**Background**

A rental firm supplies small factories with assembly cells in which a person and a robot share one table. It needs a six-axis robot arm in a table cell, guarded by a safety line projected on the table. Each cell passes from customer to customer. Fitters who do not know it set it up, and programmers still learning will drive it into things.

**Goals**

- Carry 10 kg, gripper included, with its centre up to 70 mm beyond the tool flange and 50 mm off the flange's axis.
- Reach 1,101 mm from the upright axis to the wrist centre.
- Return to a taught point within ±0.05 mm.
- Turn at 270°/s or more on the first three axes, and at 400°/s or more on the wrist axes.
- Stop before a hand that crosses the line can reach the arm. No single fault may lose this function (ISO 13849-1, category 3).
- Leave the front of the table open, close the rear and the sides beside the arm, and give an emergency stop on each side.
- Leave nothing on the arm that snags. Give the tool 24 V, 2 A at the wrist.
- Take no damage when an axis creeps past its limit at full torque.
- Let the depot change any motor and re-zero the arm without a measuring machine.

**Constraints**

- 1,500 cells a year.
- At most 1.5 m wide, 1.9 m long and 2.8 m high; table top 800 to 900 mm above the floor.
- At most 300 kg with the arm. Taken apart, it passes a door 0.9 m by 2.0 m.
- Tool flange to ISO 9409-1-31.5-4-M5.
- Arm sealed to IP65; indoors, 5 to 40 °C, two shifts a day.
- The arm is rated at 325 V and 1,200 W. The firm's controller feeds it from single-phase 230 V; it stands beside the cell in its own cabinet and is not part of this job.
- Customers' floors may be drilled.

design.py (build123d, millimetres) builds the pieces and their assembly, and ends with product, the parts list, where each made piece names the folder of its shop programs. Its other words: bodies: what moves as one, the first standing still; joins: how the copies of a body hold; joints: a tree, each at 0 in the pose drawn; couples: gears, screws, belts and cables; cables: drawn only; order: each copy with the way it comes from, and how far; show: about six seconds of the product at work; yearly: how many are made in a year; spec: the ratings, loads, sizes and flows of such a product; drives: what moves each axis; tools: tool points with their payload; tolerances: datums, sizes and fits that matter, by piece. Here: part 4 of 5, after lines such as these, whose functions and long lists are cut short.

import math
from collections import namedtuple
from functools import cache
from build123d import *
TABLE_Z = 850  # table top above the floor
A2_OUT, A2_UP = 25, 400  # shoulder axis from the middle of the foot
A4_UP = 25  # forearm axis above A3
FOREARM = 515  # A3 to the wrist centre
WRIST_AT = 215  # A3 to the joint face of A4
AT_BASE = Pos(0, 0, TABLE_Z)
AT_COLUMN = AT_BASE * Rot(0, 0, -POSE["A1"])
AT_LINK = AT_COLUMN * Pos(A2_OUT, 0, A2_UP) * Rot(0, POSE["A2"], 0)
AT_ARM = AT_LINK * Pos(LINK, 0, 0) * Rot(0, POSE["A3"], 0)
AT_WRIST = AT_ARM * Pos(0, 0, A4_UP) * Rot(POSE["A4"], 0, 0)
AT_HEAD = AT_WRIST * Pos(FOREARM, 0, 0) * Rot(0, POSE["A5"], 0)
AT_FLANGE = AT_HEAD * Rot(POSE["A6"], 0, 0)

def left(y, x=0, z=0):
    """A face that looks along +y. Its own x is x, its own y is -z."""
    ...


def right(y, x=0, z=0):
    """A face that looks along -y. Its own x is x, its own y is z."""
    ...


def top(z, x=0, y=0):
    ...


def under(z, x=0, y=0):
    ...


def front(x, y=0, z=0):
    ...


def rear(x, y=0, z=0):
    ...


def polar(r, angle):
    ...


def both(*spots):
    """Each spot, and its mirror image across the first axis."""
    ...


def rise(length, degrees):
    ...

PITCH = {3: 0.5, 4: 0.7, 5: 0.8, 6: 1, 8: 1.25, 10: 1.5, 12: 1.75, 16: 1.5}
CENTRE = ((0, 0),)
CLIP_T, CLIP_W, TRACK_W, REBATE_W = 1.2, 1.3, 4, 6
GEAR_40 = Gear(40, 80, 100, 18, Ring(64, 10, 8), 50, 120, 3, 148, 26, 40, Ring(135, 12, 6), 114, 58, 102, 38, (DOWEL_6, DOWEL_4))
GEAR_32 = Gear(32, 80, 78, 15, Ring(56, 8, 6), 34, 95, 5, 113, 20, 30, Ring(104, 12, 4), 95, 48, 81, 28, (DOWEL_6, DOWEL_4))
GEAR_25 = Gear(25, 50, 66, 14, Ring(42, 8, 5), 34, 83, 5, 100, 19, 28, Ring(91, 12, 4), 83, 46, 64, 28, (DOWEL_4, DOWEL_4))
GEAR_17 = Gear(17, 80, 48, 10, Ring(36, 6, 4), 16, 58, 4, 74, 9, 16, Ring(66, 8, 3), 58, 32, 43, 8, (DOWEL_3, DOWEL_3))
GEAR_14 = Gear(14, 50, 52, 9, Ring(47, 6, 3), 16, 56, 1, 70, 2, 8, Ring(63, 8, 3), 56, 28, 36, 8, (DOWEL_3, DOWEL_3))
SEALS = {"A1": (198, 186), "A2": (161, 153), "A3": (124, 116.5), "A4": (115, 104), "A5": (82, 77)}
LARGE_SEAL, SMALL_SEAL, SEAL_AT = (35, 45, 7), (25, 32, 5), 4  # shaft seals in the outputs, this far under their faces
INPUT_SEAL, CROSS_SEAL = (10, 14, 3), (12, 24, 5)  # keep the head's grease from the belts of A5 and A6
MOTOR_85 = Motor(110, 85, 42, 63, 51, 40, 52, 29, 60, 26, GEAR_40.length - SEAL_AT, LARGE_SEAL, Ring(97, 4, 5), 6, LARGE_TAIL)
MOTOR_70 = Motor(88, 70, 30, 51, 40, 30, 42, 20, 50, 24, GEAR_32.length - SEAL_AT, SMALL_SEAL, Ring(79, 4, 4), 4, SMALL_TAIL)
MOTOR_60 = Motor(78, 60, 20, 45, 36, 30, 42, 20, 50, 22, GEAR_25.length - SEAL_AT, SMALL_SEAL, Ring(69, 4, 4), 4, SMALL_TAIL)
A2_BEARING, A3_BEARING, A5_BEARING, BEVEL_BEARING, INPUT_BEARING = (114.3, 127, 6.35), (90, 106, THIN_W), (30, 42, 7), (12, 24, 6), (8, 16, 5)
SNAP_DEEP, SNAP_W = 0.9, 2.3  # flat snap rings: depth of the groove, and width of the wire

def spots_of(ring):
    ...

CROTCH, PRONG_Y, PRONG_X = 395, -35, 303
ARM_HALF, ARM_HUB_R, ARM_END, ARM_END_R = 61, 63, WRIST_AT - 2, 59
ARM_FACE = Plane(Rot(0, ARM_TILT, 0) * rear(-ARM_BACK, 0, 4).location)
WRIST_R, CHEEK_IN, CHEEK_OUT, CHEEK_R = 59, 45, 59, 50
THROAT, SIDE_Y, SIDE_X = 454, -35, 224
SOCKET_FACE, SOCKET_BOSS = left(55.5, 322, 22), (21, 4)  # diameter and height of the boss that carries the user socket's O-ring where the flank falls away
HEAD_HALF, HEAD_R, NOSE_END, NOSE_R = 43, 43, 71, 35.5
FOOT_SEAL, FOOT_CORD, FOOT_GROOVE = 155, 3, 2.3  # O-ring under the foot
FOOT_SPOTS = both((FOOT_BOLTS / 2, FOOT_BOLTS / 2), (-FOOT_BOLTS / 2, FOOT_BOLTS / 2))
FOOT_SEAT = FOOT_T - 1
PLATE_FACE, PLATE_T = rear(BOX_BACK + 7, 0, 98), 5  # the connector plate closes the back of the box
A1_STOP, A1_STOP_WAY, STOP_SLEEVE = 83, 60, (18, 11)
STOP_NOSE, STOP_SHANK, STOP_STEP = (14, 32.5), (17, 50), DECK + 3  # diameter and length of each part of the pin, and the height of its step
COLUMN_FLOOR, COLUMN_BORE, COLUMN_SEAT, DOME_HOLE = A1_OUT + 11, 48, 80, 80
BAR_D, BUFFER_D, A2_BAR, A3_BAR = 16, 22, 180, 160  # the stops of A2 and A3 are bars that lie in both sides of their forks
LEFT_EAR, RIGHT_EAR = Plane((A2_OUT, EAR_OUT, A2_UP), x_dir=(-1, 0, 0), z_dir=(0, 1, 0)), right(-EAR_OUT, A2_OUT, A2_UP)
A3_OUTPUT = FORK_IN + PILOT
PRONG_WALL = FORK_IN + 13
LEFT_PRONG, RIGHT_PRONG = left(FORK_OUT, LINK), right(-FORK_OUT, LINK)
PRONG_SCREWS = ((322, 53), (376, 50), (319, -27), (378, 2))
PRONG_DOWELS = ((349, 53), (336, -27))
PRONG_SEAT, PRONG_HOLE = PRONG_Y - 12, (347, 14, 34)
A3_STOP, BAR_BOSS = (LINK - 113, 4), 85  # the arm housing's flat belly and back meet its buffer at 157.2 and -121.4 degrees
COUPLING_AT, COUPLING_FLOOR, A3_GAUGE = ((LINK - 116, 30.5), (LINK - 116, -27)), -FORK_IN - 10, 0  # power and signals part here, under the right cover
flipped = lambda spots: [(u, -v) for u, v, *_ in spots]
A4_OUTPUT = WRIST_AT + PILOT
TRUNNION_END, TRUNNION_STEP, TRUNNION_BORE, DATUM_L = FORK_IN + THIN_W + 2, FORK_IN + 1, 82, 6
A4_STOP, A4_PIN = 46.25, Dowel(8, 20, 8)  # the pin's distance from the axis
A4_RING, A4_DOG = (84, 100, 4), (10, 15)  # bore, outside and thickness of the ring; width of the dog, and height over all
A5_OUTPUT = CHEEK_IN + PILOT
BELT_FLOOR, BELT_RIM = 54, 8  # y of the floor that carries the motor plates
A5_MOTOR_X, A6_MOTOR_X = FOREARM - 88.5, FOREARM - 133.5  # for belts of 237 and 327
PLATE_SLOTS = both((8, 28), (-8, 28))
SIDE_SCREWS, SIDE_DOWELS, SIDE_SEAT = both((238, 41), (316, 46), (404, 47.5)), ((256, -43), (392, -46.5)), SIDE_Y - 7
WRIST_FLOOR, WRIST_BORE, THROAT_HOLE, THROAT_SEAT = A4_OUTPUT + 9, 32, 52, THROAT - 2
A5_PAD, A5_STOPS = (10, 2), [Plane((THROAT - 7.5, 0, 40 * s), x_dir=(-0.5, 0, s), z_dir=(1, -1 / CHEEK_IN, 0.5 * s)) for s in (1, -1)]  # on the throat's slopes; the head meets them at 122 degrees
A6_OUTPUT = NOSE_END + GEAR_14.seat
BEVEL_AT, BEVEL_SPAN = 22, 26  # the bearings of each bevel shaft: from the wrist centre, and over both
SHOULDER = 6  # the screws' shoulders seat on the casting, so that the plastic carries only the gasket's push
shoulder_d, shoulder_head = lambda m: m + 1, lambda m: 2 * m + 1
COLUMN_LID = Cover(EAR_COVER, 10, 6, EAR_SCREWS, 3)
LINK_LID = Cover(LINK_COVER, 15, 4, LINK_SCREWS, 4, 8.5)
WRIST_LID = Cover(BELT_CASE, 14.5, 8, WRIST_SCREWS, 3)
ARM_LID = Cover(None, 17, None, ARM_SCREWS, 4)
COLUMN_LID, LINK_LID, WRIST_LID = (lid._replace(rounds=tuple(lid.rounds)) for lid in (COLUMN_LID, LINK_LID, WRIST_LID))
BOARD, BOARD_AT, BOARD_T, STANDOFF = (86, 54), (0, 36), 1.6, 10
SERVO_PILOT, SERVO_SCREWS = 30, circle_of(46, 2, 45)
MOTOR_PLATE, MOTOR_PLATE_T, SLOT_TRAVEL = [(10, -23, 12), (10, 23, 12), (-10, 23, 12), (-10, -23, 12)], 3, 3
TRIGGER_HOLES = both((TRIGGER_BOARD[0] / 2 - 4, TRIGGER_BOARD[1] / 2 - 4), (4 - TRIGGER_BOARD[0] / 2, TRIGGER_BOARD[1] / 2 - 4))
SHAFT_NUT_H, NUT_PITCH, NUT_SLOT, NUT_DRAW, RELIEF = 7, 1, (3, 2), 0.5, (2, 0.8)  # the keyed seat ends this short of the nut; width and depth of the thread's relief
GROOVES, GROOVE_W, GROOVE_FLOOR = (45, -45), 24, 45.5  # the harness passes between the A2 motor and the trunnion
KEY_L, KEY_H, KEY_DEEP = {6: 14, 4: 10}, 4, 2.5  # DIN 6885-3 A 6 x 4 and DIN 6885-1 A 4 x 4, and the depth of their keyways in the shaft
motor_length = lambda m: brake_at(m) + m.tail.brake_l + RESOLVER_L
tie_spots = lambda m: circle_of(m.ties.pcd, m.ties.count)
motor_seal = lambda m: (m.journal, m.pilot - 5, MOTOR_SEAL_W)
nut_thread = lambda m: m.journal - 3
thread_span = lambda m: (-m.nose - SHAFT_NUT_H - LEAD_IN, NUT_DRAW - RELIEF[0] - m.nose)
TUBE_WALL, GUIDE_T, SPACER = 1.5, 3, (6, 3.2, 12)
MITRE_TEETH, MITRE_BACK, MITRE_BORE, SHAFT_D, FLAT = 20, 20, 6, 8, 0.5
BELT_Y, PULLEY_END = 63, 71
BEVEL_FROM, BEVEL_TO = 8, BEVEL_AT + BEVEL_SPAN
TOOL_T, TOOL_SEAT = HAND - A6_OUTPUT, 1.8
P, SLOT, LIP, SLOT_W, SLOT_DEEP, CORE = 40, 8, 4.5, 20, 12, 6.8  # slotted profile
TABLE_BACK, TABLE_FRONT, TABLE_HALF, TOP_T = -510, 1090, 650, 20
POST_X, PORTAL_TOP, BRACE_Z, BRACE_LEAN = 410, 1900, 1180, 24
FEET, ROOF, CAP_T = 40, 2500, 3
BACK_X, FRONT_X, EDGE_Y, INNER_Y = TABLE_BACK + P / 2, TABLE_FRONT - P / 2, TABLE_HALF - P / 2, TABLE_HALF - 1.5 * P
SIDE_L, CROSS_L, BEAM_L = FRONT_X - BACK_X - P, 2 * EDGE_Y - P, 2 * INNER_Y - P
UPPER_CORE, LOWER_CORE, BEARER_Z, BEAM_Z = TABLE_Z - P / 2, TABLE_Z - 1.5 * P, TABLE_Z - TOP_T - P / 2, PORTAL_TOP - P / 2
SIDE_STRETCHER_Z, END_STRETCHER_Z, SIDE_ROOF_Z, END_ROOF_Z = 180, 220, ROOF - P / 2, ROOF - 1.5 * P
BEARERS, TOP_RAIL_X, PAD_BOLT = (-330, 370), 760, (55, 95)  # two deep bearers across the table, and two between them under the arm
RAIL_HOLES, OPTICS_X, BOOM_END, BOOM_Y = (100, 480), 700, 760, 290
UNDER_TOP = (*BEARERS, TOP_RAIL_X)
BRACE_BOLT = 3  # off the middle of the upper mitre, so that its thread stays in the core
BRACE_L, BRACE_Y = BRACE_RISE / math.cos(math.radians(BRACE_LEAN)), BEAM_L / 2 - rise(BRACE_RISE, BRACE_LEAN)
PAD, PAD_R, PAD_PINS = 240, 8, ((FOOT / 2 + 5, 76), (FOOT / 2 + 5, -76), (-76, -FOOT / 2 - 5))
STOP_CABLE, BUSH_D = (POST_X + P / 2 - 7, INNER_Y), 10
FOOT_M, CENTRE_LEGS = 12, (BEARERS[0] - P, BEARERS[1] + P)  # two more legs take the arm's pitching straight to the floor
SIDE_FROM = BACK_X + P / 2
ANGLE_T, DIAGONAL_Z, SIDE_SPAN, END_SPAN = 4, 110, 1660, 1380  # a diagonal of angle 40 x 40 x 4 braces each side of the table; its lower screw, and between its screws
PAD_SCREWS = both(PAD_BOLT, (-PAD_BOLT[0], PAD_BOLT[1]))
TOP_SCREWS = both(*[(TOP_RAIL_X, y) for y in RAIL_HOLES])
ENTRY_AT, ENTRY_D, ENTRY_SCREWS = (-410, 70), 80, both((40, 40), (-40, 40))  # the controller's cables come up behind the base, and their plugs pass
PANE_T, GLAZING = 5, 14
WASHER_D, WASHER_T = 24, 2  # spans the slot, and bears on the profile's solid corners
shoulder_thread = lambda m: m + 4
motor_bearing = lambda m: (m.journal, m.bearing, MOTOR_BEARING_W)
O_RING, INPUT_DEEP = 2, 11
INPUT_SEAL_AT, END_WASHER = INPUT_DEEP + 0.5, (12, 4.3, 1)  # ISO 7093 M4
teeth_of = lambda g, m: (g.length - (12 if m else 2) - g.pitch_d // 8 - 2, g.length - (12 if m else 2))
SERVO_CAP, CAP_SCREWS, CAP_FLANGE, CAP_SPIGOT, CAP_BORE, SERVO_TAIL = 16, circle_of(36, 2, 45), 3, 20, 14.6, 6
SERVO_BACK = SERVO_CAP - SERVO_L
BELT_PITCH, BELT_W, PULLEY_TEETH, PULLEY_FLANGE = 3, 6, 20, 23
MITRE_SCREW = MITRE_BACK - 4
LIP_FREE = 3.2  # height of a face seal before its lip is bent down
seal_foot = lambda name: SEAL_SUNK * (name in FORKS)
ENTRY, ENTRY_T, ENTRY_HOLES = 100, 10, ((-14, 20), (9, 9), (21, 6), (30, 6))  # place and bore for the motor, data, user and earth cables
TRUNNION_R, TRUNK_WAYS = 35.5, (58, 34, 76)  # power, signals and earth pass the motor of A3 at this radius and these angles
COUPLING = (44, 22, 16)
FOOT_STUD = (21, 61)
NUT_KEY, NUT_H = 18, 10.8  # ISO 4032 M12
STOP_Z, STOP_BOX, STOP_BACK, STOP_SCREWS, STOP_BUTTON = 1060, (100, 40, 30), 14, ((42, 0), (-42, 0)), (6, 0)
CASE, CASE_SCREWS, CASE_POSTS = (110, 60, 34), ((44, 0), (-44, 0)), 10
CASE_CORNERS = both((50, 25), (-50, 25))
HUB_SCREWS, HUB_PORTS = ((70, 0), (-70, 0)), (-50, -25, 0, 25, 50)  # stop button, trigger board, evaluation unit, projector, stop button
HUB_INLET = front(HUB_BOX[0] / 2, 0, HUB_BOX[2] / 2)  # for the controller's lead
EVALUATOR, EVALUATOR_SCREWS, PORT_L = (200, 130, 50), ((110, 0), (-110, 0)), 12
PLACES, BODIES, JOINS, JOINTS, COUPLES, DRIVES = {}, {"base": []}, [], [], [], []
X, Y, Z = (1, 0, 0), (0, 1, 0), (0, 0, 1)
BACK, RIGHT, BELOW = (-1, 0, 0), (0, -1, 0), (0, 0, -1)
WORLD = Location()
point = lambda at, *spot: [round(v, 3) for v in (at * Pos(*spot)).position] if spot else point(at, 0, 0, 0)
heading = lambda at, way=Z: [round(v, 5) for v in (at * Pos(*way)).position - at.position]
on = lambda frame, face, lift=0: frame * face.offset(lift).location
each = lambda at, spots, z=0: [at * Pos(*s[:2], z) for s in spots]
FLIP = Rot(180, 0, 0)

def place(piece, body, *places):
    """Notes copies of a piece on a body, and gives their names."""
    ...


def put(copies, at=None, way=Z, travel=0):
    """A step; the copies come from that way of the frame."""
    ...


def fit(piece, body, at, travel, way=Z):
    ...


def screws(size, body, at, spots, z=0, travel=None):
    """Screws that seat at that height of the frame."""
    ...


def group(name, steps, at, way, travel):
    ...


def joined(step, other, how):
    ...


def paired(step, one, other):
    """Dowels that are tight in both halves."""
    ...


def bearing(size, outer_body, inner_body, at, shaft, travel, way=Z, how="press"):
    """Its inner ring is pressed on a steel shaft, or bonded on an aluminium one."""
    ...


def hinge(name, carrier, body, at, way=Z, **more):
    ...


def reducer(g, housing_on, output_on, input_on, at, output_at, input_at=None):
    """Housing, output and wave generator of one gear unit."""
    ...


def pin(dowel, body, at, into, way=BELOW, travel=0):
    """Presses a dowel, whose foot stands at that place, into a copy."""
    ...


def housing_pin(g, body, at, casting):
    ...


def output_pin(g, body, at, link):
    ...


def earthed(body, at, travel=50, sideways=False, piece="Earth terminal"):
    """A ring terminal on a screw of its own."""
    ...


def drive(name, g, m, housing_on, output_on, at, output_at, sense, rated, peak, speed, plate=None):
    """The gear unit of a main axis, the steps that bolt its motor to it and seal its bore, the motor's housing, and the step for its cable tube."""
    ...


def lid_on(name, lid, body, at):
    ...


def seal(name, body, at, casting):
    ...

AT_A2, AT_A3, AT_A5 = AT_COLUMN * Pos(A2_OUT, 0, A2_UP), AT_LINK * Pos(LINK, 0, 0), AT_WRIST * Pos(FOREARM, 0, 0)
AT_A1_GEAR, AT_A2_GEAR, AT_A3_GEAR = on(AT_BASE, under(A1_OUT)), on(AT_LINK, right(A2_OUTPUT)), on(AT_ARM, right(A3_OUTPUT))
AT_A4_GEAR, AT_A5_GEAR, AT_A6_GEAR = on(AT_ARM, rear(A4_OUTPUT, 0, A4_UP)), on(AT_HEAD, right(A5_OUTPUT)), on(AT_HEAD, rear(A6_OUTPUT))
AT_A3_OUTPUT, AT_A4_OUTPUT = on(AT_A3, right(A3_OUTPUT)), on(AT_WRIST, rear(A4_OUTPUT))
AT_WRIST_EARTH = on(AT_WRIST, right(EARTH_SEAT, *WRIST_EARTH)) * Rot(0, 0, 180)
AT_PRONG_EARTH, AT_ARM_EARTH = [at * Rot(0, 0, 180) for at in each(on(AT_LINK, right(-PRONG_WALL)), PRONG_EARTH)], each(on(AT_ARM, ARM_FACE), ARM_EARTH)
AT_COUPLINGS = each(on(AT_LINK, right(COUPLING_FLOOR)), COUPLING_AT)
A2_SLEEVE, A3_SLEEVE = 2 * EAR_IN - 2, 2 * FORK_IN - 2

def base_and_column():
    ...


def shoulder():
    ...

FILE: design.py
def elbow():
    (arm,) = place("Arm housing", "arm", AT_ARM)
    a3 = drive("A3", GEAR_32, MOTOR_70, "arm", "link", AT_A3_GEAR, AT_A3_OUTPUT, 1, 120, 200, 330, "cable guard")
    a4 = drive("A4", GEAR_25, MOTOR_60, "arm", "wrist", AT_A4_GEAR, AT_A4_OUTPUT, -1, 34, 74, 450, "tube guide")
    # A4's drive goes in first: its plugs and its tube are reached through the empty gear bore of A3
    steps = [put([arm]), housing_pin(GEAR_25, "arm", AT_A4_GEAR, arm), *group("A4 drive", [put(a4.unit), *a4.motor, a4.tube], AT_ARM, X, 150),
             fit("A4 stop ring", "arm", on(AT_ARM, front(A4_OUTPUT - GEAR_25.flange_from, 0, A4_UP)), 25),
             screws("Screw M4x25", "arm", on(AT_ARM, front(A4_OUTPUT - GEAR_25.flange_from, 0, A4_UP)), spots_of(GEAR_25.ring), A4_RING[2], 30),
             housing_pin(GEAR_32, "arm", AT_A3_GEAR, arm), *group("A3 drive", [put(a3.unit), *a3.motor], AT_ARM, Y, 155),
             screws("Screw M4x20", "arm", on(AT_ARM, left(A3_OUTPUT - GEAR_32.flange_from)), spots_of(GEAR_32.ring), 0, 25),
             seal("A3", "arm", on(AT_ARM, left(ARM_HALF)), arm), seal("A3", "arm", on(AT_ARM, right(-ARM_HALF)), arm), seal("A4", "arm", on(AT_ARM, front(ARM_END, 0, A4_UP)), arm),
             bearing(A3_BEARING, "link", "arm", on(AT_A3, right(-TRUNNION_STEP)), arm, 25, how="glue")]
    split, bar = on(AT_LINK, right(PRONG_Y)), on(AT_LINK, right(0, *A3_STOP))
    stop = [put(place("Pin 16x160", "link", bar * Pos(0, 0, -A3_BAR / 2))), joined(fit("Buffer sleeve A3", "link", bar * Pos(0, 0, -A3_SLEEVE / 2), A3_BAR), "Pin 16x160-1", "press")]
    return [*group("arm", steps, AT_LINK, RIGHT, 160), screws("Screw M6x20", "link", on(AT_A3, left(PRONG_WALL)), spots_of(GEAR_32.out_ring), 0, 35), *group("A3 stop", stop, bar, Z, 25),
            put(place("Link prong", "link", AT_LINK), split, Z, 80), paired(put(place("Pin 6x16", "link", *each(split, PRONG_DOWELS, -8.5)), split, Z, 60), "Link arm-1", "Link prong-1"),
            screws("Screw M8x25", "link", on(AT_LINK, right(PRONG_SEAT)), PRONG_SCREWS, 0, 85),
            *[joined(fit(piece, "link", at, 40), "Link prong-1", "press") for piece, at in zip(("Power coupling", "Signal coupling"), AT_COUPLINGS)],
            *[step for body, places in (("link", AT_PRONG_EARTH), ("arm", AT_ARM_EARTH)) for at in places for step in earthed(body, at, 40)],
            joined({"put": place("Elbow tie", "arm", AT_A3_GEAR * Pos(0, 0, GEAR_32.length + motor_length(MOTOR_70) - 6.5)), "in_place": "tied"}, f"Resolver {MOTOR_70.tail.resolver_d}-1", "tie")]


def pulley_on(piece, body, at):
    """A pulley in the belt's plane, with its set screw on the shaft's flat."""
    return [fit(piece, body, at, 15), fit("Set screw M3x4", body, on(at, front(SHAFT_D / 2 - FLAT + 4)), 6)]


def bevel_shaft(piece, name, at):
    (shaft,) = place(piece, name, at)
    mitre = fit("Mitre gear", name, at, 15, BELOW)
    steps = [put([shaft]), bearing(BEVEL_BEARING, "head", name, at * Pos(0, 0, BEVEL_AT), shaft, 25, BELOW), bearing(BEVEL_BEARING, "head", name, at * Pos(0, 0, BEVEL_TO - BEVEL_BEARING[2]), shaft, 35),
             mitre, fit("Set screw M3x5", name, on(at, front(MITRE_BORE / 2 - FLAT + 5, 0, MITRE_SCREW)), 7)]
    hinge(name, "head", name, at)
    return [*group(name, steps, at, Z, 70), joined(fit("Circlip", "head", at * Pos(0, 0, BEVEL_TO), 30), "Swivel head-1", "snap")], mitre["put"][0]


def belt_drive(name, face, x, driven, wheel_at, rated, peak, speed, **more):
    """The steps that fit a servomotor under one of the wrist's covers, and those for its driven pulley and belt."""
    at, rotor = on(AT_WRIST, face, BELT_FLOOR) * Pos(x, 0, 0), f"{name} motor"
    case = at * Rot(0, 0, 180 * (face.y_dir.Z > 0))  # its power plug up
    servo, back = place("Servomotor", "wrist", case) + place("Servomotor shaft", rotor, at), case * Pos(0, 0, SERVO_BACK) * FLIP
    resolver = place("Resolver 26", "wrist", back) + place("Resolver rotor 26", rotor, back)
    JOINS.append([resolver[1], servo[1], "glue"])
    pulley, wheel = pulley_on("Pulley", rotor, at * Pos(0, 0, BELT_Y - BELT_FLOOR)), pulley_on("Plain pulley", driven, wheel_at)
    steps = [put(servo), put(resolver, back, Z, 20), screws("Screw M3x8", "wrist", back, flipped(CAP_SCREWS), CAP_FLANGE),
             fit("Motor plate", "wrist", at, 20), screws("Button screw M4x10", "wrist", at, SERVO_SCREWS, MOTOR_PLATE_T), *pulley]
    belt = place(f"Belt {name}", "wrist", at * Pos(0, 0, BELT_Y - BELT_FLOOR))
    hinge(rotor, "wrist", rotor, at)
    COUPLES.append({"follows": rotor, "drive": driven, "between": pulley[0]["put"] + wheel[0]["put"], "belt": belt[0]})
    DRIVES.append({"joint": name, "by": servo, "rated": rated, "peak": peak, "speed": speed, "brake": True, **more})
    tie = joined({"put": place("Servo tie", "wrist", case), "in_place": "tied"}, servo[0], "tie")
    return ([*group(f"{name} servo", steps, at, Z, 110), screws("Button screw M4x10", "wrist", at, PLATE_SLOTS, MOTOR_PLATE_T), tie],
            [*wheel, {"put": belt, "in_place": "wound"}])  # the slack belt is looped round the motor's pulley and slid sideways on to the plain one; the plate is then drawn back in its slots


def wrist():
    (housing,), (head,) = place("Wrist housing", "wrist", AT_WRIST), place("Swivel head", "head", AT_HEAD)
    a5_output, cross_at, tool = on(AT_A5, right(A5_OUTPUT)), on(AT_HEAD, right(0)) * Rot(0, 0, 180 / MITRE_TEETH), on(AT_FLANGE, front(A6_OUTPUT))
    a5 = reducer(GEAR_17, "head", "wrist", "A5 input", AT_A5_GEAR, a5_output, a5_output)
    a6_output = on(AT_FLANGE, rear(A6_OUTPUT))
    a6 = reducer(GEAR_14, "head", "flange", "A6 pinion", AT_A6_GEAR, a6_output, AT_A6_GEAR * Rot(0, 0, 180))
    (pinion, pinion_gear), (cross, cross_gear) = bevel_shaft("Bevel shaft", "A6 pinion", on(AT_HEAD, front(0))), bevel_shaft("Cross shaft", "A6 cross shaft", cross_at)
    hub_face = on(AT_HEAD, front(A6_OUTPUT - teeth_of(GEAR_14, None)[0]))
    end_screw = [fit("End washer", "A6 pinion", hub_face, 25), screws("Screw M4x10", "A6 pinion", hub_face, CENTRE, END_WASHER[2], 30)]
    cross_seal = joined(fit(f"Shaft seal {CROSS_SEAL[0]}", "head", cross_at * Pos(0, 0, BEVEL_TO + CLIP_T + CROSS_SEAL[2]) * FLIP, 25, BELOW), head, "press")
    input_seal = joined(fit(f"Shaft seal {INPUT_SEAL[0]}", "wrist", a5_output * Pos(0, 0, INPUT_SEAL_AT), 45, BELOW), a5[1], "press")
    hinge("A5 input", "wrist", "A5 input", AT_A5, Y)
    COUPLES.extend([{"follows": "A5 input", "drive": "A5", "ratio": GEAR_17.ratio + 1, "between": [a5[2], a5[0]], "unit": True},
                    {"follows": "A6 pinion", "drive": "A6", "ratio": -GEAR_14.ratio, "between": [a6[2], a6[1]], "unit": True},
                    {"follows": "A6 cross shaft", "drive": "A6 pinion", "ratio": -1, "between": [cross_gear, pinion_gear]}])
    stub = lambda z, travel: bearing(INPUT_BEARING, "wrist", "A5 input", a5_output * Pos(0, 0, z), a5[2], travel, BELOW)
    steps = [put([head]), *pinion, *cross, cross_seal, housing_pin(GEAR_14, "head", AT_A6_GEAR, head), put(a6, AT_HEAD, X, 35), screws("Screw M3x12", "head", on(AT_HEAD, front(A6_OUTPUT - GEAR_14.flange_from)), spots_of(GEAR_14.ring)),
             *end_screw, *group("tool flange", [put(place("Tool flange", "flange", tool)), output_pin(GEAR_14, "flange", a6_output, "Tool flange-1")], tool, Z, 10),
             screws("Thread lock screw M3x8", "flange", tool, spots_of(GEAR_14.out_ring), TOOL_SEAT, 12),
             housing_pin(GEAR_17, "head", AT_A5_GEAR, head), put(a5, AT_HEAD, Y, 35), screws("Screw M3x12", "head", on(AT_HEAD, left(A5_OUTPUT - GEAR_17.flange_from)), spots_of(GEAR_17.ring)),
             input_seal, stub(INPUT_DEEP - INPUT_BEARING[2], 40), fit("Bearing spacer", "A5 input", a5_output, 35, BELOW), stub(-INPUT_BEARING[2], 30),
             seal("A5", "head", on(AT_HEAD, left(HEAD_HALF)), head), seal("A5", "head", on(AT_HEAD, right(-HEAD_HALF)), head), bearing(A5_BEARING, "wrist", "head", on(AT_A5, right(-CHEEK_IN)), head, 30, how="glue")]
    split = on(AT_WRIST, right(SIDE_Y))
    a5_servo, a5_belt = belt_drive("A5", left(0), A5_MOTOR_X, "A5 input", on(AT_A5, left(BELT_Y)), 18, 43, 450)
    a6_servo, a6_belt = belt_drive("A6", right(0), A6_MOTOR_X, "A6 cross shaft", cross_at * Pos(0, 0, BELT_Y), 7, 18, 540, **{"with": "A5"})
    # both servomotors are plugged while the wrist is open: A5's in place, A6's on the side half, which the coil of the harness lets stand beside it
    return [*group("wrist housing", [put([housing]), output_pin(GEAR_25, "wrist", AT_A4_OUTPUT, housing), pin(A4_PIN, "wrist", on(AT_WRIST, rear(WRIST_AT)) * Pos(0, A4_STOP, A4_PIN.proud - A4_PIN.length), housing, Z), output_pin(GEAR_17, "wrist", a5_output, housing)], AT_WRIST, X, 20),
            screws("Screw M5x16", "wrist", on(AT_WRIST, front(WRIST_FLOOR)), spots_of(GEAR_25.out_ring), 0, THROAT - WRIST_FLOOR + 20),
            joined(fit("Throat plug", "wrist", on(AT_WRIST, front(THROAT_SEAT)), 10), housing, "press"), fit("User socket", "wrist", on(AT_WRIST, SOCKET_FACE), 15),
            *[joined(fit("Buffer pad", "wrist", on(AT_WRIST, face), 10), housing, "glue") for face in A5_STOPS], *group("head", steps, AT_WRIST, RIGHT, 130), screws("Screw M4x14", "wrist", on(AT_A5, left(BELT_FLOOR)), spots_of(GEAR_17.out_ring)),
            *earthed("wrist", AT_WRIST_EARTH, 95), *a5_servo,
            *group("wrist side", [put(place("Wrist side", "wrist", AT_WRIST)), *a6_servo], split, Z, 100),
            paired(put(place("Pin 4x10", "wrist", *each(split, SIDE_DOWELS, -5.5)), split, Z, 35), housing, "Wrist side-1"), screws("Screw M5x16", "wrist", on(AT_WRIST, right(SIDE_SEAT)), SIDE_SCREWS, 0, 35), *a5_belt, *a6_belt]


def covers():
    return [step for name, lid, body, frame, faces in (
        ("Column", COLUMN_LID, "column", AT_COLUMN, (LEFT_EAR, RIGHT_EAR)), ("Link", LINK_LID, "link", AT_LINK, (LEFT_PRONG, RIGHT_PRONG)),
        ("Arm", ARM_LID, "arm", AT_ARM, (ARM_FACE,)), ("Wrist", WRIST_LID, "wrist", AT_WRIST, (left(CHEEK_OUT), right(-CHEEK_OUT))))
            for face in faces for step in lid_on(name, lid, body, on(frame, face))]


SIDES = (-1, 1)
lengthwise = lambda x, y, z: Plane((x, y, z), x_dir=Z, z_dir=X).location
crosswise = lambda x, z, length=CROSS_L: Plane((x, -length / 2, z), x_dir=Z, z_dir=Y).location
bolts = lambda length, face, spots: screws(f"Frame bolt M8x{length}" if length > 50 else f"Button screw M8x{length}", "base", face.location, spots)  # the short ones hold light pieces
from_the_side = lambda length, spots: [bolts(length, right(-TABLE_HALF), spots), bolts(length, left(TABLE_HALF), flipped(spots))]
AT_HUB = Plane((BACK_X, 0, TABLE_Z - 2 * P), x_dir=Y, z_dir=BELOW).location
AT_EVALUATOR = AT_HUB * Pos(300, 0, 0)
AT_STOPS = [Plane((POST_X + P / 2, s * INNER_Y, STOP_Z), x_dir=BELOW, z_dir=X).location for s in SIDES]
AT_BAR = Pos(OPTICS_X, 0, END_ROOF_Z)
AT_CASE = AT_BAR * Pos(0, 0, P / 2) * Rot(0, 0, 90)
AT_CAMERAS = [AT_BAR * Rot(0, 0, turn) * Pos(0, -RAIL_HOLES[1], -P / 2) for turn in (0, 180)]


def nuts(m, places, way, travel):
    """Slid in from the profile's end, one after the other."""
    return [put(place(f"Slot nut M{m}", "base", at), WORLD, way, travel) for at in places]


def diagonals():
    """Each runs down from one leg to the next, on their inner faces: its piece, its upper leg, its lower leg, its frame, and the seats of its two slot nuts."""
    corners, found = [(BACK_X, -EDGE_Y), (FRONT_X, -EDGE_Y), (FRONT_X, EDGE_Y), (BACK_X, EDGE_Y)], []
    for a, b, (piece, span) in zip(corners, corners[1:] + corners[:1], 2 * (("Side diagonal", SIDE_SPAN), ("End diagonal", END_SPAN))):
        run = Vector(b) - Vector(a)
        inward = run.normalized().rotate(Axis.Z, 90)
        high, low = Vector(*a, DIAGONAL_Z + math.sqrt(span ** 2 - run.length ** 2)) + inward * P / 2, Vector(*b, DIAGONAL_Z) + inward * P / 2
        found.append((piece, a, b, Plane(low, x_dir=inward.cross(high - low), z_dir=high - low).location, [Plane(spot, x_dir=Z, z_dir=inward).location for spot in (high, low)]))
    return found


def table():
    legs, braces = [(piece, (x, s * EDGE_Y)) for piece, x in (("Rear post", BACK_X), ("Front leg", FRONT_X)) for s in SIDES], diagonals()
    foot = lambda k, spot: group(f"foot {k}", [put(place("Foot", "base", Pos(*spot))), fit("Lock nut", "base", Pos(*spot, FEET - NUT_H), 36)], WORLD, BELOW, 30)
    leg_nuts = lambda spot: nuts(8, [seat for _, *ends, _, seats in braces for end, seat in zip(ends, seats) if end == spot], BELOW, 670)
    steps = [step for k, (piece, spot) in enumerate(legs, 1) for step in group(f"leg {k}", [put(place(piece, "base", Pos(*spot, FEET))), *leg_nuts(spot), *foot(k, spot)], WORLD, Z, 50)]
    rear_rail = [put(place("Rear rail", "base", crosswise(BACK_X, TABLE_Z - P))), *nuts(5, each(AT_HUB, HUB_SCREWS[::-1]) + each(AT_EVALUATOR, EVALUATOR_SCREWS[::-1]), Y, 700), fit("Junction box", "base", AT_HUB, 10),
                 screws("Screw M5x25", "base", AT_HUB, HUB_SCREWS, STOP_BACK), fit("Supply socket", "base", on(AT_HUB, HUB_INLET), 15),
                 fit("Evaluation unit", "base", AT_EVALUATOR, 10), screws("Screw M5x12", "base", AT_EVALUATOR, EVALUATOR_SCREWS, 3)]
    laps = [Plane((x + s * P / 2, 0, BEARER_Z), x_dir=Y, z_dir=(s, 0, 0)).location for x, s in zip(BEARERS, SIDES)]  # where the centre legs lie on the bearers
    lap_spots = lambda s: [(0, 0), (0, -s * P)]
    bearers = [put(place("Arm bearer", "base", *[lengthwise(BEARERS[0] + P / 2, s * PAD_BOLT[1], BEARER_Z - P / 2) for s in SIDES])),
               *[fit("Bearer", "base", crosswise(x, BEARER_Z - P / 2), 20, (0, s, 0)) for x, s in zip(BEARERS, SIDES)], *[step for at, s in zip(laps, SIDES) for step in nuts(8, each(at, lap_spots(s)), Y, 630)],
               *[bolts(60, face, [(s * PAD_BOLT[1], z * face.y_dir.Z) for s in SIDES for z in (BEARER_Z, BEARER_Z - P)]) for face in (rear(BEARERS[0] - P / 2), front(BEARERS[1] + P / 2))]]
    steps += [put(place("Stretcher", "base", *[lengthwise(SIDE_FROM, s * EDGE_Y, SIDE_STRETCHER_Z) for s in SIDES]), WORLD, Z, 750),
              put(place("Cross rail", "base", *[crosswise(x, END_STRETCHER_Z) for x in (BACK_X, FRONT_X)]), WORLD, X, 50)]
    for piece, _, _, at, seats in braces:
        way_in = [[v * length for v in heading(at, way)] for way, length in ((Y, 60), (Z, SIDE_SPAN + P))]
        steps += [{"put": place(piece, "base", at), "path": way_in}, *[screws("Screw M8x12", "base", seat, CENTRE, ANGLE_T) for seat in seats]]
    steps += [put(place("Side rail", "base", *[lengthwise(SIDE_FROM, s * EDGE_Y, TABLE_Z - P) for s in SIDES]), WORLD, Z, 100),
              *group("rear rail", rear_rail, WORLD, BACK, 50), put(place("End rail", "base", crosswise(FRONT_X, TABLE_Z - P)), WORLD, X, 50),
              *group("bearers", bearers, WORLD, Z, 110), put(place("Cross rail", "base", crosswise(TOP_RAIL_X, BEARER_Z)), WORLD, Z, 70),
              *[bolts(60, face, [(s * EDGE_Y, z * face.y_dir.Z) for s in SIDES for z in (LOWER_CORE, SIDE_STRETCHER_Z)]) for face in (rear(TABLE_BACK), front(TABLE_FRONT))],
              *from_the_side(60, [(x, z) for x in (BACK_X, FRONT_X) for z in (UPPER_CORE, END_STRETCHER_Z)] + [(x, BEARER_Z) for x in UNDER_TOP]),
              *[joined(fit("End cap", "base", Pos(FRONT_X, s * EDGE_Y, TABLE_Z - CAP_T), 12), f"Front leg-{k}", "press") for k, s in enumerate(SIDES, 1)]]
    for k, (x, at, s) in enumerate(zip(CENTRE_LEGS, laps, SIDES), len(legs) + 1):
        steps += [*group(f"leg {k}", [put(place("Centre leg", "base", Pos(x, 0, FEET))), *foot(k, (x, 0))], at, Z, 10), screws("Button screw M8x50", "base", at, lap_spots(s), P)]
    level = Pos(0, 0, TABLE_Z - TOP_T)
    return steps + [fit("Mounting plate", "base", level, 30), bolts(100, under(BEARER_Z - 1.5 * P), PAD_SCREWS), fit("Table top", "base", level, 30), screws("Wood screw 6x55", "base", under(BEARER_Z - P / 2).location, TOP_SCREWS),
                    joined(put(place("Cable bush", "base", *each(level, both(STOP_CABLE))), WORLD, Z, 25), "Table top-1", "press"),
                    fit("Cable entry", "base", AT_BASE * Pos(*ENTRY_AT), 30), screws("Wood screw 4x25", "base", AT_BASE * Pos(*ENTRY_AT), ENTRY_SCREWS, ENTRY_T),
                    joined(put(place("Pin 10x30", "base", *each(AT_BASE, PAD_PINS, -12)), WORLD, Z, 15), "Mounting plate-1", "press")]


def pane(name, at, travel):
    glass = place(f"{name} pane", "base", at * Pos(0, 0, -PANE_T / 2))
    return group(glass[0].lower(), [put(glass), {"put": place(f"{name} glazing", "base", at), "in_place": "wound"}], WORLD, Z, travel)  # the strip is pushed on round the edge


def guard():
    steps = [put(place("Outer post", "base", *[Pos(POST_X, s * EDGE_Y, TABLE_Z) for s in SIDES]), WORLD, Z, 20), *[bolts(100, under(TABLE_Z - 2 * P), [spot]) for spot in both((POST_X, EDGE_Y))],
             put(place("Inner post", "base", *[Pos(POST_X - P, s * INNER_Y, TABLE_Z) for s in SIDES]), WORLD, X, 130)]
    for turn, at in zip((180, 0), AT_STOPS):
        brace = Pos(POST_X, 0, BRACE_Z) * Rot(0, 0, turn) * Pos(0, BEAM_L / 2, 0) * Rot(BRACE_LEAN, 0, 0)
        button = [copy for part in ("case", "lid", "button") for copy in place(f"Emergency stop {part}", "base", at)]
        steps += [put(place("Brace", "base", brace), WORLD, X, 50), *nuts(5, each(at, STOP_SCREWS), Z, 900), put(button, at, Z, 10), screws("Screw M5x25", "base", at, STOP_SCREWS, STOP_BACK)]
    steps += [*from_the_side(100, [(POST_X, BRACE_Z)]), *pane("Corner", front(POST_X, -BEAM_L / 2, PORTAL_TOP - P).location, 700), *pane("Corner", rear(POST_X, BEAM_L / 2, PORTAL_TOP - P).location, 700),
              put(place("Portal beam", "base", crosswise(POST_X, BEAM_Z, BEAM_L)), WORLD, Z, 50), *from_the_side(100, [(POST_X, BEAM_Z)]), bolts(50, top(PORTAL_TOP), both((POST_X, BRACE_Y + BRACE_BOLT))),
              *pane("Rear", front(BACK_X, -CROSS_L / 2, TABLE_Z).location, 1700), *[step for s in SIDES for step in pane("Side", right(s * EDGE_Y, SIDE_FROM, TABLE_Z).location, 1700)],
              put(place("Roof rail", "base", *[lengthwise(SIDE_FROM, s * EDGE_Y, SIDE_ROOF_Z) for s in SIDES]), WORLD, Z, 50)]
    boom_nuts = lambda x: nuts(8, [Pos(x, s * BOOM_Y, END_ROOF_Z + P / 2) * Rot(0, 0, 90) for s in SIDES], Y, 950)
    for name, x in (("rear roof rail", BACK_X), ("front roof rail", POST_X)):
        steps += group(name, [put(place("Cross rail", "base", crosswise(x, END_ROOF_Z))), *boom_nuts(x)], WORLD, Z, 100)
    steps += [*from_the_side(60, [(x, END_ROOF_Z) for x in (BACK_X, POST_X)]), *[bolts(60, face, [(s * EDGE_Y, SIDE_ROOF_Z * face.y_dir.Z) for s in SIDES]) for face in (rear(TABLE_BACK), front(POST_X + P / 2))],
              put(place("Boom", "base", *[lengthwise(TABLE_BACK, s * BOOM_Y, SIDE_ROOF_Z) for s in SIDES]), WORLD, Z, 20), bolts(50, top(ROOF), both((BACK_X, BOOM_Y), (POST_X, BOOM_Y))),
              *[joined(fit("End cap", "base", Pos(x, s * EDGE_Y, ROOF), 12), f"{post}-{k}", "press") for post, x in (("Rear post", BACK_X), ("Outer post", POST_X)) for k, s in enumerate(SIDES, 1)],
              *[joined(fit("End cap", "base", end(x, s * BOOM_Y, SIDE_ROOF_Z).location, 12), f"Boom-{k}", "press") for end, x in ((rear, TABLE_BACK), (front, BOOM_END)) for k, s in enumerate(SIDES, 1)],
              *[joined(fit("Wide end cap", "base", Pos(POST_X - P, s * INNER_Y, PORTAL_TOP), 12), f"Inner post-{k}", "press") for k, s in enumerate(SIDES, 1)]]
    board, lid = AT_CASE * Pos(0, 0, CASE_POSTS), AT_CASE * Pos(0, 0, CASE[2])
    optics = [put(place("Cross rail", "base", crosswise(OPTICS_X, END_ROOF_Z))), *nuts(5, each(AT_CASE, CASE_SCREWS[::-1]), Y, 700),
              *[step for s in SIDES for step in nuts(8, [AT_BAR * Pos(0, s * BOOM_Y, P / 2) * Rot(0, 0, 90)], (0, s, 0), 350)],
              fit("Projector", "base", AT_BAR * Pos(0, 0, -P / 2), 20, BELOW), put(place("Camera", "base", *AT_CAMERAS), WORLD, BELOW, 20), bolts(50, top(END_ROOF_Z + P / 2), both(*[(OPTICS_X, y) for y in RAIL_HOLES])),
              fit("Trigger case", "base", AT_CASE, 10), screws("Screw M5x12", "base", AT_CASE, CASE_SCREWS, 3, 40), fit("Trigger board", "base", board, 30), screws("Screw M3x8", "base", board, TRIGGER_HOLES, BOARD_T, 35),
              fit("Trigger case lid", "base", lid, 10), screws("Screw M3x10", "base", lid, CASE_CORNERS, 3)]
    return steps + [*group("optics", optics, WORLD, BELOW, 60), bolts(50, top(ROOF), both((OPTICS_X, BOOM_Y)))]


ORDER = [*table(), *group("robot", [*base_and_column(), *shoulder(), *elbow(), *wrist(), *covers()], WORLD, Z, 30),
         screws("Screw M10x35", "base", AT_BASE, FOOT_SPOTS[2:], FOOT_SEAT), {"put": place("Screw M10x35", "base", *each(AT_BASE, FOOT_SPOTS[:2], FOOT_SEAT)), "path": [[0, 0, 40], [100, 0, 0]]}, *guard()]

# ---------------------------------------------------------------- what is made and what is bought
WHITE, DARK, TABLE_GREY, ANODISED = "#f1eee6 paint", "#4b4e54 paint", "#c6c7c9 paint", "aluminium"
MADE = [
    ("aluminium A356", DARK, "Base"),
    ("aluminium A356", WHITE, "Rotating column, Link arm, Link prong, Arm housing, Wrist housing, Wrist side, Swivel head"),
    ("PC-ABS", "#f1eee6 plastic", "Column cover, Link cover, Arm cover, Wrist cover"),
    ("foam", "black foam", "Column gasket, Link gasket, Arm gasket, Wrist gasket, Plate gasket"),
    ("aluminium 5052-H32", ANODISED, "Connector plate, Floor plate, A1 tube guide, A4 tube guide, A3 cable guard"),
    ("mild steel S235", "zinc steel", "Motor plate"),
    ("aluminium 6061-T6", ANODISED, "Motor housing 85, Motor housing 70, Motor housing 60, End shield 85, End shield 70, End shield 60"),
    ("aluminium 6061-T6", TABLE_GREY, "Mounting plate"),
    ("steel C45", "steel", "Rotor shaft 85, Rotor shaft 70, Rotor shaft 60, Shaft nut 37, Shaft nut 27, Bevel shaft, Cross shaft, Drive flange, A2 trunnion"),
    ("steel C45", "blackened steel", "Tool flange"),
    ("alloy steel 42CrMo4", "steel", "Stop pin, Stop dog, A4 stop ring"),
    ("acetal (POM)", "white plastic", "A1 cable tube, A4 cable tube"),
    ("FR4", "green", "Resolver board, Trigger board"),
    ("aluminium 6063-T6", ANODISED, "Front leg, Centre leg, Rear post, Outer post, Inner post, Side rail, End rail, Rear rail, Cross rail, Bearer, Arm bearer, Stretcher, Roof rail, Portal beam, Boom, Brace, Side diagonal, End diagonal"),
    ("MDF", TABLE_GREY, "Table top"),
    ("PC", "clear", "Rear pane, Side pane, Corner pane")]
PIECES = {name: {"folder": name.lower().replace(" ", "_"), "material": material, "finish": finish} for material, finish, names in MADE for name in names.split(", ")}
PIECES |= {name: {"bought": standard + name.rpartition(" ")[2]} for name in PLACES
           for kind, standard in (("Screw", "ISO4762 "), ("Thread lock screw", "ISO4762 "), ("Button screw", "ISO7380 "), ("Set screw", "ISO4026 "), ("Pin", "ISO2338 ")) if name.startswith(kind + " ")}
PIECES |= {"Lock nut": {"bought": f"ISO4032 M{FOOT_M}"}, "Spring washer": {"bought": "DIN137 M4"}, "Foot O-ring": {"bought": f"ORING {FOOT_SEAL}x{FOOT_CORD}"}}
PIECES["Pin 10x30"]["finish"], PIECES["Screw M5x16"]["finish"] = "blackened steel", "zinc steel"


def threads(m, spots, start, end, male=False):
    return [{"male": male, "d": m, "pitch": PITCH[m], "from": [*s[:2], start], "to": [*s[:2], end]} for s in spots]


def buy(sold_as, *parts):
    """The parts of one bought unit: name, material, finish, grams, and further words."""
    for name, material, finish, grams, *more in parts:
        PIECES[name] = {"bought": sold_as, "material": material, "finish": finish, "grams": grams, **(more[0] if more else {})}


STEEL, RUBBER, NYLON, SPRINGY = ("alloy steel", "steel"), ("rubber NBR", "black rubber"), ("PA6", "black plastic"), {"flexible": True}
for g, m, torque, grams in ((GEAR_40, MOTOR_85, 268, (3100, 1150, 650)), (GEAR_32, MOTOR_70, 153, (1500, 620, 380)), (GEAR_25, MOTOR_60, 39, (1080, 370, 170)), (GEAR_17, None, 22, (340, 170, 90)), (GEAR_14, None, 7, (250, 160, 45))):
    buy(f"strain wave reducer, sealed {'high-torque ' * (g in (GEAR_40, GEAR_32, GEAR_14))}unit with crossed roller bearing, size {g.size}, {g.ratio} to 1, {torque} N m",
        (f"Reducer {g.size} housing", *STEEL, grams[0], {"threads": threads(m.ties.m, tie_spots(m), g.length, g.length - 11)} if m else {}),
        (f"Reducer {g.size} output", *STEEL, grams[1], {"threads": threads(g.out_ring.m, spots_of(g.out_ring), 0, g.out_t - 1.5)}), (f"Reducer {g.size} wave generator", *STEEL, grams[2]))
for m, torque, grams in ((MOTOR_85, 4.3, (650, 260, 315)), (MOTOR_70, 2.0, (310, 145, 155)), (MOTOR_60, 1.0, (150, 95, 75))):
    buy(f"frameless torque motor {m.stator} x {m.stack}, bore {m.rotor_bore}, 325 V, {torque} N m, with thermistor", (f"Stator {m.stator}", "laminated silicon steel", "steel", grams[0]),
        (f"Windings {m.stator}", "copper, potted", "copper", grams[1]), (f"Rotor {m.stator}", "steel ring with neodymium magnets", "nickel", grams[2]))
for m, torque, grams in ((MOTOR_85, 5, (480, 100, 150, 55)), (MOTOR_70, 2, (240, 45, 60, 40))):
    t = m.tail
    buy(f"spring-applied brake {torque} N m, 24 V, bore {m.journal - 2}, {t.brake_d} x {t.brake_l}", (f"Brake {t.brake_d}", "mild steel S235", "zinc steel", grams[0]), (f"Brake disc {t.brake_d}", "steel hub, linings", "black linings", grams[1]))
    buy(f"frameless resolver, bore {m.journal - 2}, 7 V 10 kHz", (f"Resolver {t.resolver_d}", "laminated silicon steel", "steel", grams[2]), (f"Resolver rotor {t.resolver_d}", "laminated silicon steel", "steel", grams[3]))
    buy(f"parallel key DIN 6885 A {m.key} x {KEY_H} x {KEY_L[m.key]}", (f"Key {m.key}", "steel C45", "steel", {6: 2.4, 4: 1.1}[m.key]))
    buy(f"wave spring washer for bearing {m.bearing}, 75 N", (f"Wave washer {m.bearing}", "spring steel", "steel", 1.5, SPRINGY))
    PIECES[f"O-ring {m.pilot}"] = {"bought": f"ORING {m.pilot}x{O_RING}"}
for bore, outside, width in (LARGE_SEAL, SMALL_SEAL, motor_seal(MOTOR_85), motor_seal(MOTOR_70), INPUT_SEAL, CROSS_SEAL):
    buy(f"radial shaft seal, type A, {bore} x {outside} x {width}, FKM", (f"Shaft seal {bore}", "rubber FKM", "black rubber", round((outside ** 2 - bore ** 2) * width / 650, 1)))
for m in (MOTOR_85, MOTOR_70, MOTOR_60):
    fine = lambda male, start, end: [{"male": male, "d": nut_thread(m), "pitch": NUT_PITCH, "from": [0, 0, start], "to": [0, 0, end]}]
    PIECES[f"Rotor shaft {m.stator}"]["threads"], PIECES[f"Shaft nut {nut_thread(m)}"]["threads"] = fine(True, *thread_span(m)), fine(False, 0, SHAFT_NUT_H)
for seat, d in (("shaft", MOTOR_85.journal), ("shaft", MOTOR_70.journal), ("bore", MOTOR_85.bearing), ("bore", MOTOR_70.bearing)):
    buy(f"flat wire circlip for {seat} {d}, {CLIP_T} x {SNAP_W}", (f"Snap ring for {seat} {d}", "spring steel", "blackened steel", round(d / 15, 1)))
for (bore, outside, width), kind, grams in ((motor_bearing(MOTOR_85), "ball bearing 61808-2RS", 34), (A5_BEARING, "ball bearing 61806-2RS", 26), (A2_BEARING, "slim four-point bearing", 100), (A3_BEARING, "slim four-point bearing", 116),
                                            (INPUT_BEARING, "ball bearing 688-2RS", 4)):  # the balls count with the outer ring
    buy(f"sealed {kind}, {bore} x {outside} x {width}", *[(f"Bearing {bore:.0f}x{outside} {ring_name} ring", "bearing steel", "steel", round(share * grams, 1)) for ring_name, share in (("outer", 0.65), ("inner", 0.35))])
PIECES |= {f"Bearing 12x24 {ring_name} ring": {"bought": "BEARING 6901"} for ring_name in ("outer", "inner")}  # open: they run in the head's grease
buy("large washer ISO 7093 M4, 12 x 1", ("End washer", "steel", "zinc steel", 0.8))
buy("spacer 8.1 x 11 x 6, steel", ("Bearing spacer", "steel", "steel", 2))

buy(f"spacer {SPACER[1]} x {SPACER[0]} x {SPACER[2]}, brass", ("Guide spacer", "brass", "nickel", 2))
buy("AC servomotor 100 W, 325 V, 0.32 N m, 6500 rpm, 40 mm flange, with 24 V brake 0.35 N m and rear shaft",
    ("Servomotor", "aluminium and steel", "black paint", 460, {"threads": threads(4, SERVO_SCREWS, 0, -8.5) + threads(3, CAP_SCREWS, SERVO_BACK, SERVO_BACK + 7)}), ("Servomotor shaft", *STEEL, 100))
buy(f"resolver size 10 in a cap, bore {SERVO_TAIL}, 7 V 10 kHz", ("Resolver 26", "aluminium and silicon steel", "black paint", 30), ("Resolver rotor 26", "laminated silicon steel", "steel", 10))
radial = lambda z, inner, outer: {"threads": [{"male": False, "d": 3, "pitch": PITCH[3], "from": [outer, 0, z], "to": [inner, 0, z]}]}
buy("timing pulley HTD 3M, 20 teeth, for 6 mm belt, steel, D-bore 8 x 7.5", ("Pulley", "steel C45", "blackened steel", 19, radial(0, SHAFT_D / 2 - FLAT, 7.8)))
buy("timing pulley HTD 3M, 20 teeth, without flanges, for 6 mm belt, steel, D-bore 8 x 7.5", ("Plain pulley", "steel C45", "blackened steel", 17, radial(0, SHAFT_D / 2 - FLAT, 7.8)))
buy("mitre gear, module 1, 20 teeth, bore 6, case-hardened", ("Mitre gear", *STEEL, 17, radial(MITRE_SCREW, MITRE_BORE / 2, 7.9)))
for name, x in (("A5", A5_MOTOR_X), ("A6", A6_MOTOR_X)):
    buy(f"timing belt HTD 3M, 3 mm pitch, 6 wide, endless, {2 * (FOREARM - x) + BELT_PITCH * PULLEY_TEETH:g} long", (f"Belt {name}", *RUBBER, 4, SPRINGY))
buy("bore circlip DIN 472 24 x 1.2, groove 25.2 x 1.3", ("Circlip", "spring steel", "blackened steel", 1.4))
for name, (outer, inner) in SEALS.items():
    buy(f"V-ring face seal {inner} x {outer} x {LIP_FREE + seal_foot(name):g}, for a gap of {1.2 + seal_foot(name):g} to {2.8 + seal_foot(name):g}", (f"Face seal {name}", *RUBBER, round((outer ** 2 - inner ** 2) / 500)))
buy(f"ribbed sealing plug {DOME_HOLE}", ("Dome plug", "TPE", "#f1eee6 plastic", 18))
buy(f"ribbed sealing plug {THROAT_HOLE}", ("Throat plug", "TPE", "#f1eee6 plastic", 8))
buy(f"ribbed split cable grommet {COLUMN_BORE} x 24", ("Harness bush", *RUBBER, 10))
buy(f"ribbed cable grommet {BUSH_D} x 4.5 x {TOP_T}", ("Cable bush", *RUBBER, 2))
buy("cable tie 3.6 x 370", ("Cable tie", *NYLON, 2, SPRINGY))
buy("cable tie 3.6 x 290", ("Elbow tie", *NYLON, 1.5, SPRINGY))
buy("cable tie 3.6 x 200", ("Servo tie", *NYLON, 1, SPRINGY))
buy("in-line coupling, 24 contacts, 600 V 8 A, keyed and latched, with mounting peg", ("Power coupling", *NYLON, 30))
buy("in-line coupling, 36 contacts, screened, keyed and latched, with mounting peg", ("Signal coupling", *NYLON, 25))
buy("cable clamp 35 x 16 on a foot, M4", ("Cable saddle", *NYLON, 6, {"threads": threads(4, CENTRE, 0, 9)}))
BUFFERS = {"A1": (STOP_SLEEVE[0], STOP_NOSE[0], STOP_SLEEVE[1]), "A2": (BUFFER_D, BAR_D, A2_SLEEVE), "A3": (BUFFER_D, BAR_D, A3_SLEEVE)}
for name, (outer, inner, length) in BUFFERS.items():
    buy(f"buffer sleeve {outer} x {inner} x {length}, polyurethane 90 Shore A", (f"Buffer sleeve {name}", "TPU", "#f1eee6 plastic", round((outer ** 2 - inner ** 2) * length / 1050)))
buy("self-adhesive buffer 10 x 2, polyurethane", ("Buffer pad", "TPU", "#f1eee6 plastic", 0.2))
for m, grams in ((3, 1.7), (4, 3.4)):
    buy(f"shoulder screw {shoulder_d(m)} x {SHOULDER}, M{m}, 12.9, zinc flake", (f"Shoulder screw M{m}", "alloy steel 12.9", "zinc flake steel", grams, {"threads": threads(m, CENTRE, -m / 2, -shoulder_thread(m), True)}))
for length, head, grams in ((60, "button", 33), (100, "cap", 52)):
    buy(f"socket {head} screw M8 x {length} with captive washer {WASHER_D} x {WASHER_T}", (f"Frame bolt M8x{length}", "steel", "zinc steel", grams, {"threads": threads(8, CENTRE, WASHER_T + 28 - length, WASHER_T - length, True)}))
buy("motor socket M40, 6 x 3 phases, brakes and earth, 600 V 16 A, with flange seal", ("Motor socket", "zinc", "nickel", 130))
buy("data socket M23, 12 pins, 24 V and RS-485, with flange seal", ("Data socket", "brass", "nickel", 45))
buy("panel socket M12, 8 pins, 24 V 2 A, M16 thread with O-ring", ("User socket", "brass", "black plastic", 18, {"threads": threads(16, CENTRE, 0, -10, True)}))
buy("ring terminal M4, 1.5 mm2", ("Earth terminal", "copper", "tin", 1))
buy("ring terminal M4, 0.25 to 0.5 mm2", ("Core terminal", "copper", "tin", 0.7))
buy("hexagon standoff M3 x 10, male and female", ("Standoff", "brass", "nickel", 2, {"threads": threads(3, CENTRE, 0, -PLATE_T, True) + threads(3, CENTRE, STANDOFF, 2)}))
buy(f"levelling foot M{FOOT_M} x 40, base 80 with two anchor holes", ("Foot", "steel", "zinc steel", 290, {"threads": threads(FOOT_M, CENTRE, *FOOT_STUD, True)}))
buy("end cap for profile 40 x 40, with ribbed peg", ("End cap", *NYLON, 5))
buy("end cap for profile 120 x 40, with ribbed pegs", ("Wide end cap", *NYLON, 16))
for m in (5, 8):
    buy(f"T-slot nut for profile, slot 8, M{m}, steel", (f"Slot nut M{m}", "steel", "zinc steel", 10, {"threads": threads(m, CENTRE, -1, -10)}))
for d, length, plain, pitch, grams in ((6, 55, 30, 2.6, 12), (4, 25, 5, 1.8, 2.5)):
    buy(f"pan head wood screw {d} x {length}", (f"Wood screw {d}x{length}", "steel", "zinc steel", grams, {"threads": [{"male": True, "d": d, "pitch": -pitch, "from": [0, 0, -plain], "to": [0, 0, -length]}]}))
buy(f"split cable entry for a hole of {ENTRY_D}, with strain relief for cables of 20, 9, 6 and 6", ("Cable entry", "PA6", "#c6c7c9 plastic", 90))
for name, metres in (("Rear", 5.6), ("Side", 5), ("Corner", 1.5)):
    buy(f"glazing channel for slot 8 and panes of 5, {metres} m", (f"{name} glazing", "rubber EPDM", "black rubber", round(200 * metres)))
buy("emergency stop station for 40 mm profiles, 2 NC, 24 V", ("Emergency stop case", *NYLON, 60), ("Emergency stop lid", "PC", "#f2b200 plastic", 45), ("Emergency stop button", "PC", "#c0281e plastic", 20))
buy("LED micromirror projector, 24 V 90 W, with video input and sync output", ("Projector", "aluminium", "black paint", 3200, {"threads": threads(8, both((0, RAIL_HOLES[0])), 0, -16)}))
buy("camera 780 x 560 with C-mount lens, band-pass filter and ball mount, trigger input and GigE, 24 V 3 W", ("Camera", "aluminium", "black paint", 260, {"threads": threads(8, CENTRE, 0, -16)}))
buy("enclosure 110 x 60 x 37 with membrane glands", ("Trigger case", "ABS", "grey plastic", 55, {"threads": threads(3, TRIGGER_HOLES, CASE_POSTS, CASE_POSTS - 8.5) + threads(3, CASE_CORNERS, CASE[2], CASE[2] - 8.5)}))
buy("lid for enclosure 110 x 60", ("Trigger case lid", "ABS", "grey plastic", 20))
buy("fanless two-channel safety computer, 24 V 40 W, 2 x GigE for cameras, video output, controller link, 2 safety relay contacts", ("Evaluation unit", "aluminium", "black paint", 1600))
buy("safety junction box with 5 x M12, 24 V 8 A, two channels",
    ("Junction box", "zinc", "black paint", 230, {"threads": [{"male": False, "d": 16, "pitch": PITCH[16], "from": point(HUB_INLET.location), "to": point(HUB_INLET.location, 0, 0, -12)}]}))
buy("hybrid panel socket M12, supply 24 V 8 A and two safety channels, M16 thread", ("Supply socket", "brass", "nickel", 18, {"threads": threads(16, CENTRE, 0, -10, True)}))

# ---------------------------------------------------------------- the harness
# Rails, all from the controller's cabinet:
#   drive link 325 V through six servo drives (A1, A2 12 A peak; A3 6 A; A4 to A6 3 A), to the motor socket; the stop circuit takes their torque off
#   brakes 24 V 3 A, switched by the controller's brake output, on two cores of each motor's cable
#   earth, 1.5 mm2, from the motor socket to the connector plate and by a strap to the base, to the column, and along the harness from screw to screw: right prong, arm housing, wrist (0.04 ohm in all);
#     a core of each motor's cable also goes to the screw on its end shield (A1 to A4) or to its plug's earth pin (A5, A6)
#   24 V 0.3 A and RS-485 to the data socket, for the resolver board; it excites and reads the six resolvers on J2 to J7, and the thermistors of A1 to A4 on two more cores of their resolver cables
#   24 V 2 A user line, from the base's M12 socket to that on the wrist
#   24 V 8 A to the junction box's supply socket, for the projector (90 W), the evaluation unit (40 W) and the trigger board, which feeds and times the cameras
#   two safety channels from the same socket, through both stop buttons and the evaluation unit's two relay contacts in series, and back to the controller's stop circuit
#   the arm's pose comes to the evaluation unit's controller socket; it sends the line to the projector (video), reads both cameras (GigE), and opens its contacts when the line is broken or a frame is missing
# Inside the arm a cable is a bundle of loose, fine-stranded ETFE wires in a braid sleeve, without a jacket: 0.5 mm2 for A1 and A2, 0.25 mm2 for the other motors and the user line, screened pairs of 0.08 mm2 for signals
FRAMES = {"base": AT_BASE, "column": AT_COLUMN, "link": AT_LINK, "arm": AT_ARM, "wrist": AT_WRIST}
LARGE_POWER, POWER, SIGNAL, THIN, LEAD, DATA = 5.5, 4.5, 3.5, 3, 1.6, 6
PLUG_TOP = BOARD_T + 6
CABLES = []


def via(body, *spots, at=None):
    return [(body, ((at or FRAMES[body]) * Pos(*spot)).position) for spot in spots]


def cable(d, colour, corners):
    """Straights through the corners, with bends of a little over three diameters' radius."""
    spots = [p for _, p in corners]
    ways = [(b - a).normalized() for a, b in zip(spots, spots[1:])]
    through = [(*corners[0], ways[0])]
    for (body, p), to, off in zip(corners[1:], ways, ways[1:]):
        radius, turn, middle = 3.2 * d, to.get_angle(off), (to + off).normalized()
        leg = rise(radius, turn / 2)
        crown = [(body, p + (off - to).normalized() * (math.hypot(leg, radius) - radius), middle)] if turn > 95 else []
        through += [(body, p - to * leg, to), *crown, (body, p + off * leg, off)] if leg > 1 else [(body, p, middle)]
    through.append((*corners[-1], ways[-1]))
    through = [b for a, b in zip([None] + through, through) if not a or (b[1] - a[1]).length > 1 or b is through[-1]]
    CABLES.append({"d": d, "finish": f"{colour} rubber", "through": [[body, [round(v, 2) for v in p], [round(v, 3) for v in way]] for body, p, way in through]})


def lane(trunk, offset):
    """The corners and ends of one cable of a bundle; the offset is taken on the trunk's first straight."""
    offset = Vector(offset)
    corners = [(trunk[0][0], trunk[0][1] + offset)]
    for (_, a), (body, b), (_, c) in zip(trunk, trunk[1:], trunk[2:]):
        to, off = (b - a).normalized(), (c - b).normalized()
        offset -= to * (offset.dot(to + off) / to.dot(to + off))
        corners.append((body, b + offset))
    return corners + [(trunk[-1][0], trunk[-1][1] + offset - off * offset.dot(off))]


def about(r, angle, y, x=0, z=0):
    """A spot at that radius and angle from a level axis."""
    return x + polar(r, angle)[0], y, z + polar(r, angle)[1]


SPIRAL_Z, DUCT_Z, LOOP_Y, GROOVE_R, A4_TURN = 23, 241, -98, 50.2, 58
COUPLED_Y = COUPLING_FLOOR - COUPLING[2] / 2
Trunk = namedtuple("Trunk", "down up on roll on_roll pitch")  # from the tube of A1 down to the box and up to the coupling, and on from the coupling; the rolls lay a bundle flat in its grooves
level = lambda *spots: via("base", *[(*spot, SPIRAL_Z) for spot in spots])
coupling_end = lambda k, side, lead: via("link", *[(COUPLING_AT[k][0] + side * (COUPLING[0] / 2 + more), COUPLED_Y, COUPLING_AT[k][1]) for more in (lead, 0)])[::-side]


def trunk(in_tube, spiral, rise_to_coupling, onward, *more):
    tube = level(in_tube) + via("column", (*in_tube, DUCT_Z))
    return Trunk(tube[::-1] + spiral, tube + rise_to_coupling, onward, *more)


# A1 winds and unwinds a flat spiral between its tube and the saddle, and A4 a coil in the wrist; each spreads its turning over about half a metre of wire
# Both trunks lie in a bight under the A2 motor, which A2 draws out. Between the couplings and the elbow's tie each lies in an S, one over the other, and keeps 40 or more to spare at every angle of A3
POWER_Y, SIGNAL_Y = -108, -95
POWER_TRUNK = trunk((-4.6, 0.5), level((-54, 0.5), (-70, -38), (-34, -78), (40, -76), (82, -26), (72, 40), (-100, 40)) + via("base", (-150, 20, 65), (-190, 17, 65)),
                    via("column", (-6, -80, DUCT_Z + 2), (-8, -90, 274), (46, -94, 300), (-26, -94, 332), *[about(60, a, LOOP_Y + 2, A2_OUT, A2_UP) for a in (195, 155, 115)])
                    + via("link", about(GROOVE_R, GROOVES[0], LOOP_Y), about(GROOVE_R, GROOVES[0], -25), (85, -21, 54), (290, 12, 28), (340, -2, 19), (349, -57, 24)) + coupling_end(0, -1, 22),
                    coupling_end(0, 1, 16) + via("link", (498, POWER_Y, 8), (522, POWER_Y, -50), (562, POWER_Y, 37))
                    + via("arm", about(TRUNNION_R, TRUNK_WAYS[0], POWER_Y), about(TRUNNION_R, TRUNK_WAYS[0], -50.6), about(70, 55, -46), (48, 0, 52)), 85, 15, POWER + 0.1)
SIGNAL_TRUNK = trunk((5.5, 0), level((5.5, -48), (36, -56), (62, -20), (56, 24), (-84, 24)) + via("base", (-112, -10, 40), (-118, -10, 100), (-150, -10, 100)),
                     via("column", (16, -77, DUCT_Z), (54, -79, 261), (54, -79, 293), (-24, -79, 293), (-24, -79, 326), (66, -92, 334))
                     + via("link", about(GROOVE_R, GROOVES[1], LOOP_Y), about(GROOVE_R, GROOVES[1], -25), (85, -21, -54), (290, 12, -6), (342, -2, 6), (348, -54, 7), (366, -66, -22)) + coupling_end(1, -1, 22),
                     coupling_end(1, 1, 16) + via("link", (500, SIGNAL_Y, -24), (523, SIGNAL_Y, 55), (547, SIGNAL_Y, -40))
                     + via("arm", about(TRUNNION_R, TRUNK_WAYS[1], SIGNAL_Y), about(TRUNNION_R, TRUNK_WAYS[1], -49.5), about(66, 30, -47), (A4_TURN, 0, A4_UP)), 48, -18, SIGNAL + 0.1)
COIL_R, COIL_FROM, COIL_STEP = 32, 262, 3.5
